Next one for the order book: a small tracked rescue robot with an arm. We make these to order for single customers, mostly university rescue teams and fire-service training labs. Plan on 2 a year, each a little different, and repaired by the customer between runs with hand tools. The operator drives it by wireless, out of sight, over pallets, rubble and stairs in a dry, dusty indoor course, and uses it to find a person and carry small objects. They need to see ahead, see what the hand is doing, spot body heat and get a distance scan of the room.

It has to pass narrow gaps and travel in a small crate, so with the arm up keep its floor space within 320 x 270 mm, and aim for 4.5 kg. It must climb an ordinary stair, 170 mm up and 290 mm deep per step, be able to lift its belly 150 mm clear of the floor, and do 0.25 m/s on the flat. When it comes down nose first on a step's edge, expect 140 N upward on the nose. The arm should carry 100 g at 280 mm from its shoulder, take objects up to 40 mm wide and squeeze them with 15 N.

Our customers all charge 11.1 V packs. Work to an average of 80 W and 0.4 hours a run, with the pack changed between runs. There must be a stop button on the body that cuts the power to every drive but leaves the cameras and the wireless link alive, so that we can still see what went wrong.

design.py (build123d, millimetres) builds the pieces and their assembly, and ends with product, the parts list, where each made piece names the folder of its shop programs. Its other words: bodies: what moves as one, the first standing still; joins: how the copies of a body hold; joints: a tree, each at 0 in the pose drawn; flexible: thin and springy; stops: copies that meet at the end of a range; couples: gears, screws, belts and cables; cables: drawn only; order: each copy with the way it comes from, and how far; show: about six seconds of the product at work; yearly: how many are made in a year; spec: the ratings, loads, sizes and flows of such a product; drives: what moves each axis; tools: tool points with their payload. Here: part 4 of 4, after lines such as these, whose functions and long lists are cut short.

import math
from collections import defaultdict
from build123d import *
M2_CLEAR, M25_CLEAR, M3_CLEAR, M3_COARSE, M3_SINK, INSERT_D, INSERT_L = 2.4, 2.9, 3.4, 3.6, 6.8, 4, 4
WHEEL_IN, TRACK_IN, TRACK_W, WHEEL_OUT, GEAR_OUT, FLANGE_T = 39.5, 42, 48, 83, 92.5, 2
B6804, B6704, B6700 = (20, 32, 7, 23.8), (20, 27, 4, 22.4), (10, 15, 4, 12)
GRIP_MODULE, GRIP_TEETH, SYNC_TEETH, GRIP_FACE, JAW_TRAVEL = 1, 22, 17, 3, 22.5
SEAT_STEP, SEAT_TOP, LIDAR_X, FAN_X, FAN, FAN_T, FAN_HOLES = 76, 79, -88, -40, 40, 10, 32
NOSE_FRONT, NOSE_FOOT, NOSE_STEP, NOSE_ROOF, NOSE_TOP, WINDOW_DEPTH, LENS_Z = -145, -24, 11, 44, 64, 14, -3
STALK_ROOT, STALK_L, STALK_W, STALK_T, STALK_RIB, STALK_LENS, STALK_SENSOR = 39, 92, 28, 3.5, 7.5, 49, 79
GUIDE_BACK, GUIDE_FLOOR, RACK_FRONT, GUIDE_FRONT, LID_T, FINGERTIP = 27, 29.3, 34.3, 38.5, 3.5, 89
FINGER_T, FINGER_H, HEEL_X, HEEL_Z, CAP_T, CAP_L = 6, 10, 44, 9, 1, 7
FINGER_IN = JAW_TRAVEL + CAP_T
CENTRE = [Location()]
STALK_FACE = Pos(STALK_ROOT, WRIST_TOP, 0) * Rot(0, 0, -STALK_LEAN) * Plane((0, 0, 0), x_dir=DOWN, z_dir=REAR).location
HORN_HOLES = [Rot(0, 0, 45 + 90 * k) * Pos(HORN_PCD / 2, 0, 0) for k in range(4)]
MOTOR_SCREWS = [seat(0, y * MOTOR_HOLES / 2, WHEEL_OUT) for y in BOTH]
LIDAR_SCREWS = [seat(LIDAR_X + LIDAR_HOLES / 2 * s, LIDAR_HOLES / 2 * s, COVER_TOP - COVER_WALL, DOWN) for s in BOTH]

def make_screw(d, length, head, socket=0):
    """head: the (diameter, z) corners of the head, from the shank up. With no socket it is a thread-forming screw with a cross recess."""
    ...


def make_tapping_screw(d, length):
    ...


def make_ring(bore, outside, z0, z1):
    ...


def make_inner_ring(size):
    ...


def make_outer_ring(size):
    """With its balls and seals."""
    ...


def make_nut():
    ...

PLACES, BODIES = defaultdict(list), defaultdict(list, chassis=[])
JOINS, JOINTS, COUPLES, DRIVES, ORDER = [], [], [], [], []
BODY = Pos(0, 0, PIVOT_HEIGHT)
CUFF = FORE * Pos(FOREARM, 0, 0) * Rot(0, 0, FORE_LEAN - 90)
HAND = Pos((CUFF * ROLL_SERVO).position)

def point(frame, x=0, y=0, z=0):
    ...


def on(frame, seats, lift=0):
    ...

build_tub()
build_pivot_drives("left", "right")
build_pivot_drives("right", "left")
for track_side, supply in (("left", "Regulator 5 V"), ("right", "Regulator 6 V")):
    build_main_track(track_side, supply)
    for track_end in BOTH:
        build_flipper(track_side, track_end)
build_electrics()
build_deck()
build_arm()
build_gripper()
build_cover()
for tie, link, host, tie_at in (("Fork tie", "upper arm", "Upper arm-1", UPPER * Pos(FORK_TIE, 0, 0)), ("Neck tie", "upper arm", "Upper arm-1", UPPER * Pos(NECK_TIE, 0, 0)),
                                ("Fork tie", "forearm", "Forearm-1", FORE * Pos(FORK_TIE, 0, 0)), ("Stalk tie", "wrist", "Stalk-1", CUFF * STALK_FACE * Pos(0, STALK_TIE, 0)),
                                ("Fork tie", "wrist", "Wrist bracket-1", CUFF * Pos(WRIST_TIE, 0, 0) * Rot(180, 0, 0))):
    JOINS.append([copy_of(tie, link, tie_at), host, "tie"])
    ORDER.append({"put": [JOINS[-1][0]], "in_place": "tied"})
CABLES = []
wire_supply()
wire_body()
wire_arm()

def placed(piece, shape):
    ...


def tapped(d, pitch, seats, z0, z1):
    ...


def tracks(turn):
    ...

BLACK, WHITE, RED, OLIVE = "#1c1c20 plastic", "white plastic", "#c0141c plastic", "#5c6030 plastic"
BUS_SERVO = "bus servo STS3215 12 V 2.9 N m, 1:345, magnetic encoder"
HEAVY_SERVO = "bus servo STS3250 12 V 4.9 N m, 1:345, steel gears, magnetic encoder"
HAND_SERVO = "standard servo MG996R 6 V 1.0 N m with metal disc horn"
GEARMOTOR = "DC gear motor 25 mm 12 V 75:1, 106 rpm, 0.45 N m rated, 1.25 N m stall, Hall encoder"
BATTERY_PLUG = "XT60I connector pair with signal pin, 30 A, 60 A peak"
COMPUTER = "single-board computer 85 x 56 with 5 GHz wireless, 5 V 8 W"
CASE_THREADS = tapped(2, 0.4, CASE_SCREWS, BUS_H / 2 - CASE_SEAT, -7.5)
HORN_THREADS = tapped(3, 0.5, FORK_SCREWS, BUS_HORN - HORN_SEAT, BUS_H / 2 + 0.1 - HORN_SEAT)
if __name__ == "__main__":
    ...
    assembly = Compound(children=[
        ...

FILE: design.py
        *placed("Tapping screw 2.9x9.5", make_tapping_screw(2.9, 9.5)),  # Tapping screw 2.9x9.5
        *placed("Tapping screw 2.9x13", make_tapping_screw(2.9, 13)),  # Tapping screw 2.9x13
        *placed("Set screw M4x5", make_screw(4, 5, [(4, 0)], 2)),  # Set screw M4x5
        *placed("Nut M3", make_nut()),  # Nut M3
        *placed("Washer M4", make_ring(4.3, 9, 0, 0.8)),  # Washer M4
        *placed("Insert M3", make_ring(3, INSERT_D, -INSERT_L, 0)),  # Insert M3
        *placed("Insert M2.5", make_ring(2.5, 3.5, -INSERT_L, 0)),  # Insert M2.5
        *placed("Bearing 6804 inner", make_inner_ring(B6804)),  # Bearing 6804 inner
        *placed("Bearing 6804 outer", make_outer_ring(B6804)),  # Bearing 6804 outer
        *placed("Bearing 6704 inner", make_inner_ring(B6704)),  # Bearing 6704 inner
        *placed("Bearing 6704 outer", make_outer_ring(B6704)),  # Bearing 6704 outer
        *placed("Bearing 6700 inner", make_inner_ring(B6700)),  # Bearing 6700 inner
        *placed("Bearing 6700 outer", make_outer_ring(B6700)),  # Bearing 6700 outer
    ])

product = {
    "name": "Tracked rescue robot with arm",
    "yearly": 2,
    # Machine screws and set screws are bought with a polyamide locking patch, DIN 267-28; listed by their plain names
    "pieces": {
        "Tub": {"folder": "tub", "material": "PETG", "finish": BLACK},
        "Hatch": {"folder": "hatch", "material": "PETG", "finish": BLACK},
        "Tray": {"folder": "tray", "material": "PETG", "finish": BLACK},
        "Control board": {"folder": "control_board", "material": "FR4", "finish": "green plastic"},
        "Deck": {"folder": "deck", "material": "PETG", "finish": BLACK},
        "Cover": {"folder": "cover", "material": "PETG", "finish": WHITE},
        "Lidar seat": {"folder": "lidar_seat", "material": "PLA", "finish": WHITE},
        "Nose": {"folder": "nose", "material": "PLA", "finish": WHITE},
        "Servo cradle": {"folder": "servo_cradle", "material": "PETG", "finish": BLACK},
        "Bearing block": {"folder": "bearing_block", "material": "PETG", "finish": BLACK},
        "Pinion pin": {"folder": "pinion_pin", "material": "stainless steel 303", "finish": "stainless steel"},
        "Motor pod": {"folder": "motor_pod", "material": "PETG", "finish": RED},
        "Motor plate": {"folder": "motor_plate", "material": "aluminium 6061-T6", "finish": "aluminium"},
        "Gear case": {"folder": "gear_case", "material": "PETG", "finish": BLACK},
        "Slide rail": {"folder": "slide_rail", "material": "PETG", "finish": BLACK},
        "Side panel": {"folder": "side_panel", "material": "PETG", "finish": WHITE},
        "Wheel": {"folder": "wheel", "material": "PETG", "finish": RED},
        "Wheel gear": {"folder": "wheel_gear", "material": "PETG", "finish": RED},
        "Main track": {"folder": "main_track", "material": "TPU", "finish": "black rubber"},
        "Flipper track": {"folder": "flipper_track", "material": "TPU", "finish": "black rubber"},
        "Wheel shaft": {"folder": "wheel_shaft", "material": "aluminium 7075-T6", "finish": "aluminium"},
        "Spacer": {"folder": "spacer", "material": "PETG", "finish": BLACK},
        "Flipper shaft": {"folder": "flipper_shaft", "material": "aluminium 7075-T6", "finish": "aluminium"},
        "Pivot gear": {"folder": "pivot_gear", "material": "aluminium 7075-T6", "finish": "aluminium"},
        "Pivot pinion": {"folder": "pivot_pinion", "material": "brass C360", "finish": "brass"},
        "Motor pinion": {"folder": "motor_pinion", "material": "aluminium 7075-T6", "finish": "aluminium"},
        "Inner plate": {"folder": "inner_plate", "material": "PETG", "finish": BLACK},
        "Purple inner plate": {"folder": "inner_plate", "material": "PETG", "finish": "#40208c plastic"},
        "Outer plate": {"folder": "outer_plate", "material": "PETG", "finish": BLACK},
        "Flipper core": {"folder": "flipper_core", "material": "PETG", "finish": BLACK},
        "Flipper lever": {"folder": "flipper_lever", "material": "aluminium 7075-T6", "finish": "aluminium"},
        "Sprocket": {"folder": "sprocket", "material": "PETG", "finish": BLACK},
        "Idler": {"folder": "idler", "material": "PETG", "finish": BLACK},
        "Idler axle": {"folder": "idler_axle", "material": "aluminium 7075-T6", "finish": "aluminium"},
        "Pedestal": {"folder": "pedestal", "material": "PETG", "finish": WHITE},
        "Adapter holder": {"folder": "adapter_holder", "material": "PETG", "finish": RED},
        "Yaw plate": {"folder": "yaw_plate", "material": "aluminium 6061-T6", "finish": "black anodised aluminium"},
        "Turret": {"folder": "turret", "material": "PETG", "finish": OLIVE},
        "Upper arm": {"folder": "upper_arm", "material": "PETG", "finish": OLIVE},
        "Forearm": {"folder": "forearm", "material": "PETG", "finish": OLIVE},
        "Wrist bracket": {"folder": "wrist_bracket", "material": "PETG", "finish": WHITE},
        "Stalk": {"folder": "stalk", "material": "PETG", "finish": BLACK},
        "Hand cradle": {"folder": "hand_cradle", "material": "PETG", "finish": WHITE},
        "Jaw guide": {"folder": "jaw_guide", "material": "PETG", "finish": WHITE},
        "Guide lid": {"folder": "guide_lid", "material": "PETG", "finish": WHITE},
        "Driven jaw": {"folder": "driven_jaw", "material": "PLA", "finish": WHITE},
        "Following jaw": {"folder": "following_jaw", "material": "PLA", "finish": WHITE},
        "Grip rack": {"folder": "grip_rack", "material": "aluminium 7075-T6", "finish": "aluminium"},
        "Grip pinion": {"folder": "grip_pinion", "material": "stainless steel 303", "finish": "stainless steel"},
        "Jaw pinion": {"folder": "jaw_pinion", "material": "aluminium 7075-T6", "finish": "aluminium"},
        "Bus servo case": {"bought": BUS_SERVO, "finish": BLACK, "grams": 49, "threads": CASE_THREADS},
        "Bus servo horn": {"bought": BUS_SERVO, "finish": "aluminium", "grams": 6, "threads": HORN_THREADS},
        "Heavy servo case": {"bought": HEAVY_SERVO, "finish": BLACK, "grams": 68.5, "threads": CASE_THREADS},
        "Heavy servo horn": {"bought": HEAVY_SERVO, "finish": "aluminium", "grams": 6, "threads": HORN_THREADS},
        "Hand servo case": {"bought": HAND_SERVO, "finish": BLACK, "grams": 52},
        "Hand servo horn": {"bought": HAND_SERVO, "finish": "aluminium", "grams": 5, "threads": tapped(3, 0.5, HORN_HOLES, 0, -2.5)},
        "Gearmotor": {"bought": GEARMOTOR, "finish": "steel", "grams": 100, "threads": tapped(3, 0.5, MOTOR_SCREWS, -WHEEL_OUT, -WHEEL_OUT - 6)},
        "Gearmotor shaft": {"bought": GEARMOTOR, "finish": "steel", "grams": 2},
        "Battery": {"bought": "LiPo battery pack 3S 11.1 V 4 Ah 25C with protection board and thermistor", "finish": "blue plastic", "grams": 270},
        "Foam pad": {"bought": "self-adhesive foam strip 20 x 3, 70 long", "material": "foam", "finish": "dark grey rubber"},
        "Slide tape": {"bought": "self-adhesive glass cloth slide tape with a PTFE face, 3M 5453 type, 15 x 0.25, 98 long", "material": "fabric", "finish": BLACK},
        "Battery plug": {"bought": BATTERY_PLUG, "material": "PA6", "finish": "yellow plastic", "grams": 3},
        "Battery socket": {"bought": BATTERY_PLUG, "material": "PA6", "finish": "yellow plastic", "grams": 4},
        "Regulator 5 V": {"bought": "step-down regulator module 5 V 5.5 A", "finish": RED, "grams": 7},
        "Regulator 6 V": {"bought": "step-down regulator module 6 V 5.5 A", "finish": RED, "grams": 7},
        "Computer": {"bought": COMPUTER, "finish": "dark green plastic", "grams": 58},
        "USB socket": {"bought": COMPUTER, "finish": "steel", "grams": 2},
        "USB plug": {"bought": "USB-A plug of the camera lead", "finish": BLACK, "grams": 6},
        "Lidar": {"bought": "lidar LD06 5 V 0.9 W", "finish": BLACK, "grams": 47, "threads": tapped(2.5, 0.45, on(Pos(-LIDAR_X, 0, -SEAT_TOP), LIDAR_SCREWS), -9.4, -17.4)},
        "Fan": {"bought": "fan 40 x 40 x 10, 5 V 0.6 W", "finish": "dark grey plastic", "grams": 14},
        "Camera": {"bought": "USB camera module 25 x 25 with M12 lens, 5 V 0.8 W", "finish": BLACK, "grams": 9},
        "Top camera": {"bought": "CSI camera module 32 x 19, 3.3 V 0.6 W", "finish": "dark grey plastic", "grams": 4},
        "Heat sensor": {"bought": "infrared array sensor module MLX90640 with serial output, 5 V 0.2 W", "finish": "dark blue plastic", "grams": 3},
        "Bus adapter": {"bought": "serial bus hub board 12 V 12 A", "material": "FR4", "finish": "grey plastic", "grams": 10},
        "Main switch": {"bought": "snap-in rocker switch 19 x 13, two poles, 12 V 6 A", "finish": BLACK, "material": "PA6", "grams": 6},
        "Stop button": {"bought": "latching stop button M12, 1 NC, 30 V 2 A", "finish": RED, "grams": 12,
                        "threads": [{"male": True, "d": 12, "pitch": 0.75, "from": [0, 0, 0], "to": [0, 0, -9]}]},
        "Stop button nut": {"bought": "panel nut M12 x 0.75", "finish": "steel", "grams": 1, "threads": tapped(12, 0.75, CENTRE, 0, -2)},
        "Warning label": {"bought": "self-adhesive polyester label 20 x 12, printed: Lay the robot on its side before reaching under it", "finish": "yellow plastic", "grams": 0.1},
        "Fork tie": {"bought": "cable tie 2.5 x 200", "material": "PA6", "finish": BLACK, "flexible": True},
        "Neck tie": {"bought": "cable tie 2.5 x 160", "material": "PA6", "finish": BLACK, "flexible": True},
        "Stalk tie": {"bought": "cable tie 2.5 x 120", "material": "PA6", "finish": BLACK, "flexible": True},
        "Finger cap": {"bought": "rubber end cap for 10 x 6 flat bar", "material": "rubber", "finish": "#f0207c rubber", "grams": 0.4},
        "Screw M2x6": {"bought": "ISO4762 M2x6", "finish": "stainless steel"},
        "Screw M2.5x6": {"bought": "ISO4762 M2.5x6", "finish": "stainless steel"},
        "Screw M2.5x16": {"bought": "ISO4762 M2.5x16", "finish": "stainless steel"},
        "Screw M2.5x20": {"bought": "ISO4762 M2.5x20", "finish": "stainless steel"},
        "Screw M3x5": {"bought": "ISO4762 M3x5", "finish": "stainless steel"},
        "Screw M3x10": {"bought": "ISO4762 M3x10", "finish": "stainless steel"},
        "Screw M3x14": {"bought": "ISO4762 M3x14", "finish": "stainless steel"},
        "Button screw M3x6": {"bought": "ISO7380 M3x6", "finish": "stainless steel"},
        "Button screw M3x12": {"bought": "ISO7380 M3x12", "finish": "stainless steel"},
        "Button screw M3x20": {"bought": "ISO7380 M3x20", "finish": "stainless steel"},
        "Button screw M4x8": {"bought": "ISO7380 M4x8", "finish": "stainless steel"},
        "Sunk screw M3x8": {"bought": "ISO10642 M3x8"},
        "Sunk screw M3x10": {"bought": "ISO10642 M3x10"},
        "Sunk screw M3x14": {"bought": "ISO10642 M3x14"},
        "Sunk screw M3x40": {"bought": "ISO10642 M3x40"},
        "Tapping screw 2.2x6.5": {"bought": "TAPPING 2.2x6.5"},
        "Tapping screw 2.2x9.5": {"bought": "TAPPING 2.2x9.5"},
        "Tapping screw 2.9x9.5": {"bought": "TAPPING 2.9x9.5"},
        "Tapping screw 2.9x13": {"bought": "TAPPING 2.9x13"},
        "Set screw M4x5": {"bought": "ISO4026 M4x5"},
        "Nut M3": {"bought": "ISO4032 M3"},
        "Washer M4": {"bought": "ISO7089 M4"},
        "Insert M3": {"bought": "INSERT M3x4"},
        "Insert M2.5": {"bought": "INSERT M2.5x4"},
        "Bearing 6804 inner": {"bought": "BEARING 6804", "grams": 6},
        "Bearing 6804 outer": {"bought": "BEARING 6804", "grams": 12},
        "Bearing 6704 inner": {"bought": "ball bearing 6704-2RS 20x27x4", "material": "bearing steel 100Cr6", "finish": "steel"},
        "Bearing 6704 outer": {"bought": "ball bearing 6704-2RS 20x27x4", "material": "bearing steel 100Cr6", "finish": "steel"},
        "Bearing 6700 inner": {"bought": "ball bearing 6700-2RS 10x15x4", "material": "bearing steel 100Cr6", "finish": "steel"},
        "Bearing 6700 outer": {"bought": "ball bearing 6700-2RS 10x15x4", "material": "bearing steel 100Cr6", "finish": "steel"},
    },
    "bodies": dict(BODIES),
    "joins": JOINS,
    "joints": JOINTS,
    "couples": COUPLES,
    "drives": DRIVES,
    "stops": [{"joint": "right jaw", "at": 0, "between": ["Driven jaw-1", "Jaw guide-1"]},
              {"joint": "left jaw", "at": 0, "between": ["Following jaw-1", "Jaw guide-1"]},
              {"joint": "right jaw", "at": JAW_TRAVEL, "between": ["Finger cap-1", "Finger cap-2"]},
              {"joint": "left jaw", "at": JAW_TRAVEL, "between": ["Finger cap-2", "Finger cap-1"]}],
    "tools": [{"on": "Jaw guide-1", "at": point(HAND, FINGERTIP - 3), "payload_kg": 0.1}],
    # Rails
    #   VIN   11.1 V 32 A   battery, by 12 AWG from its plug to J1 and the three fuses; about 10 A with all drives working, 32 A with all stalled
    #   VM    11.1 V 20 A   through F1 and Q1: track motors and flipper servos, 17.6 A at most
    #   VA    11.1 V 15 A   through F2 and Q2: arm servos and the 6 V regulator, 13 A at most
    #   VBAT  11.1 V 3 A    through F3 and the main switch's first pole; it stays on at a stop, and when F1 or F2 blows
    #   5 V   5.5 A         left pod's regulator, from VBAT at J3: computer, fan, lidar and cameras
    #   6 V   5.5 A         right pod's regulator, from VA, two 3 A contacts of J4 for each pole: roll and grip servos
    #   3.3 V 0.08 A        U2, from VBAT: microcontroller, inertial sensor, and the encoders on pin 5 of J10 to J13
    # Loads
    #   4 track motors, 1.9 A limit each, and their encoders   DRV8871 U10 to U13, six-wire leads to J10 to J13
    #   4 flipper servos, 2.5 A limit each                     own drivers, bus leads to J20 to J23
    #   yaw, shoulder, elbow, pitch servos, 2.5 A each         own drivers, J5 (10 A) to the hub, a twisted lead from there to each
    #   roll and grip servos, 2.5 A at stall                   pulses from U1, orange leads to J6 and J7; U1 limits the grip by its current, which U4 reads at R20
    #   stop button, main switch's second pole                 J2, in the gates of Q1 and Q2; Q3 keeps them off until U1, which reads VM, is told to start
    #   pack's voltage and thermistor                          U1's converter, from VBAT and by the yellow lead to J9
    #   lidar, fan, heat sensor                                the computer's header; J8 is its serial link
    #   nose, stalk and top cameras                            the computer's USB socket, USB header and camera socket
    "cables": CABLES,
    "order": ORDER,
    "show": [{"move": {**tracks(360), "yaw": 20, "shoulder": 95, "elbow": -10, "wrist pitch": -55}, "seconds": 1.6},
             {"move": {"front left flipper": 45, "wrist roll": 60}, "seconds": 0.5},
             {"move": {"front left flipper": 0, "wrist roll": 90, "grip": 35, "yaw": 0}, "seconds": 0.5},
             {"move": {"front right flipper": 45, "grip": 75, "yaw": -35}, "seconds": 0.5},
             {"move": {"front right flipper": 0, "grip": 110}, "seconds": 0.5},
             {"move": {**tracks(720), "shoulder": -45, "elbow": -40, "wrist pitch": -80, "wrist roll": 0}, "seconds": 2.4},
             {"move": {"rear left flipper": 45, "grip": 75}, "seconds": 0.5},
             {"move": {"rear left flipper": 0, "grip": 35, "yaw": 0}, "seconds": 0.5},
             {"move": {"rear right flipper": 45, "grip": 0, "yaw": 40}, "seconds": 0.5},
             {"move": {"rear right flipper": 0, "yaw": 70}, "seconds": 0.5},
             {"move": {"yaw": 0, "shoulder": 0, "elbow": 0, "wrist pitch": 0}, "seconds": 0.8}],
    "spec": {"grams": 4500, "size": [None, 240, None], "volts": 11.1, "watts": 80, "run_hours": 0.4,
             "loads": [{"on": "Driven jaw-1", "newtons": 15, "way": [0, 1, 0], "at": point(HAND, FINGERTIP - CAP_L, FINGER_IN)},  # full grip
                       {"on": "Stalk-1", "newtons": 12, "way": [1, 0, 0], "at": point(CUFF * STALK_FACE, 0, STALK_L - 2)},  # the push that tips the robot
                       {"on": "Nose-1", "newtons": 140, "way": [0, 0, 1], "at": point(BODY, NOSE_FRONT + 5, 0, NOSE_FOOT)}]},  # three times its weight, on a stair's edge
}
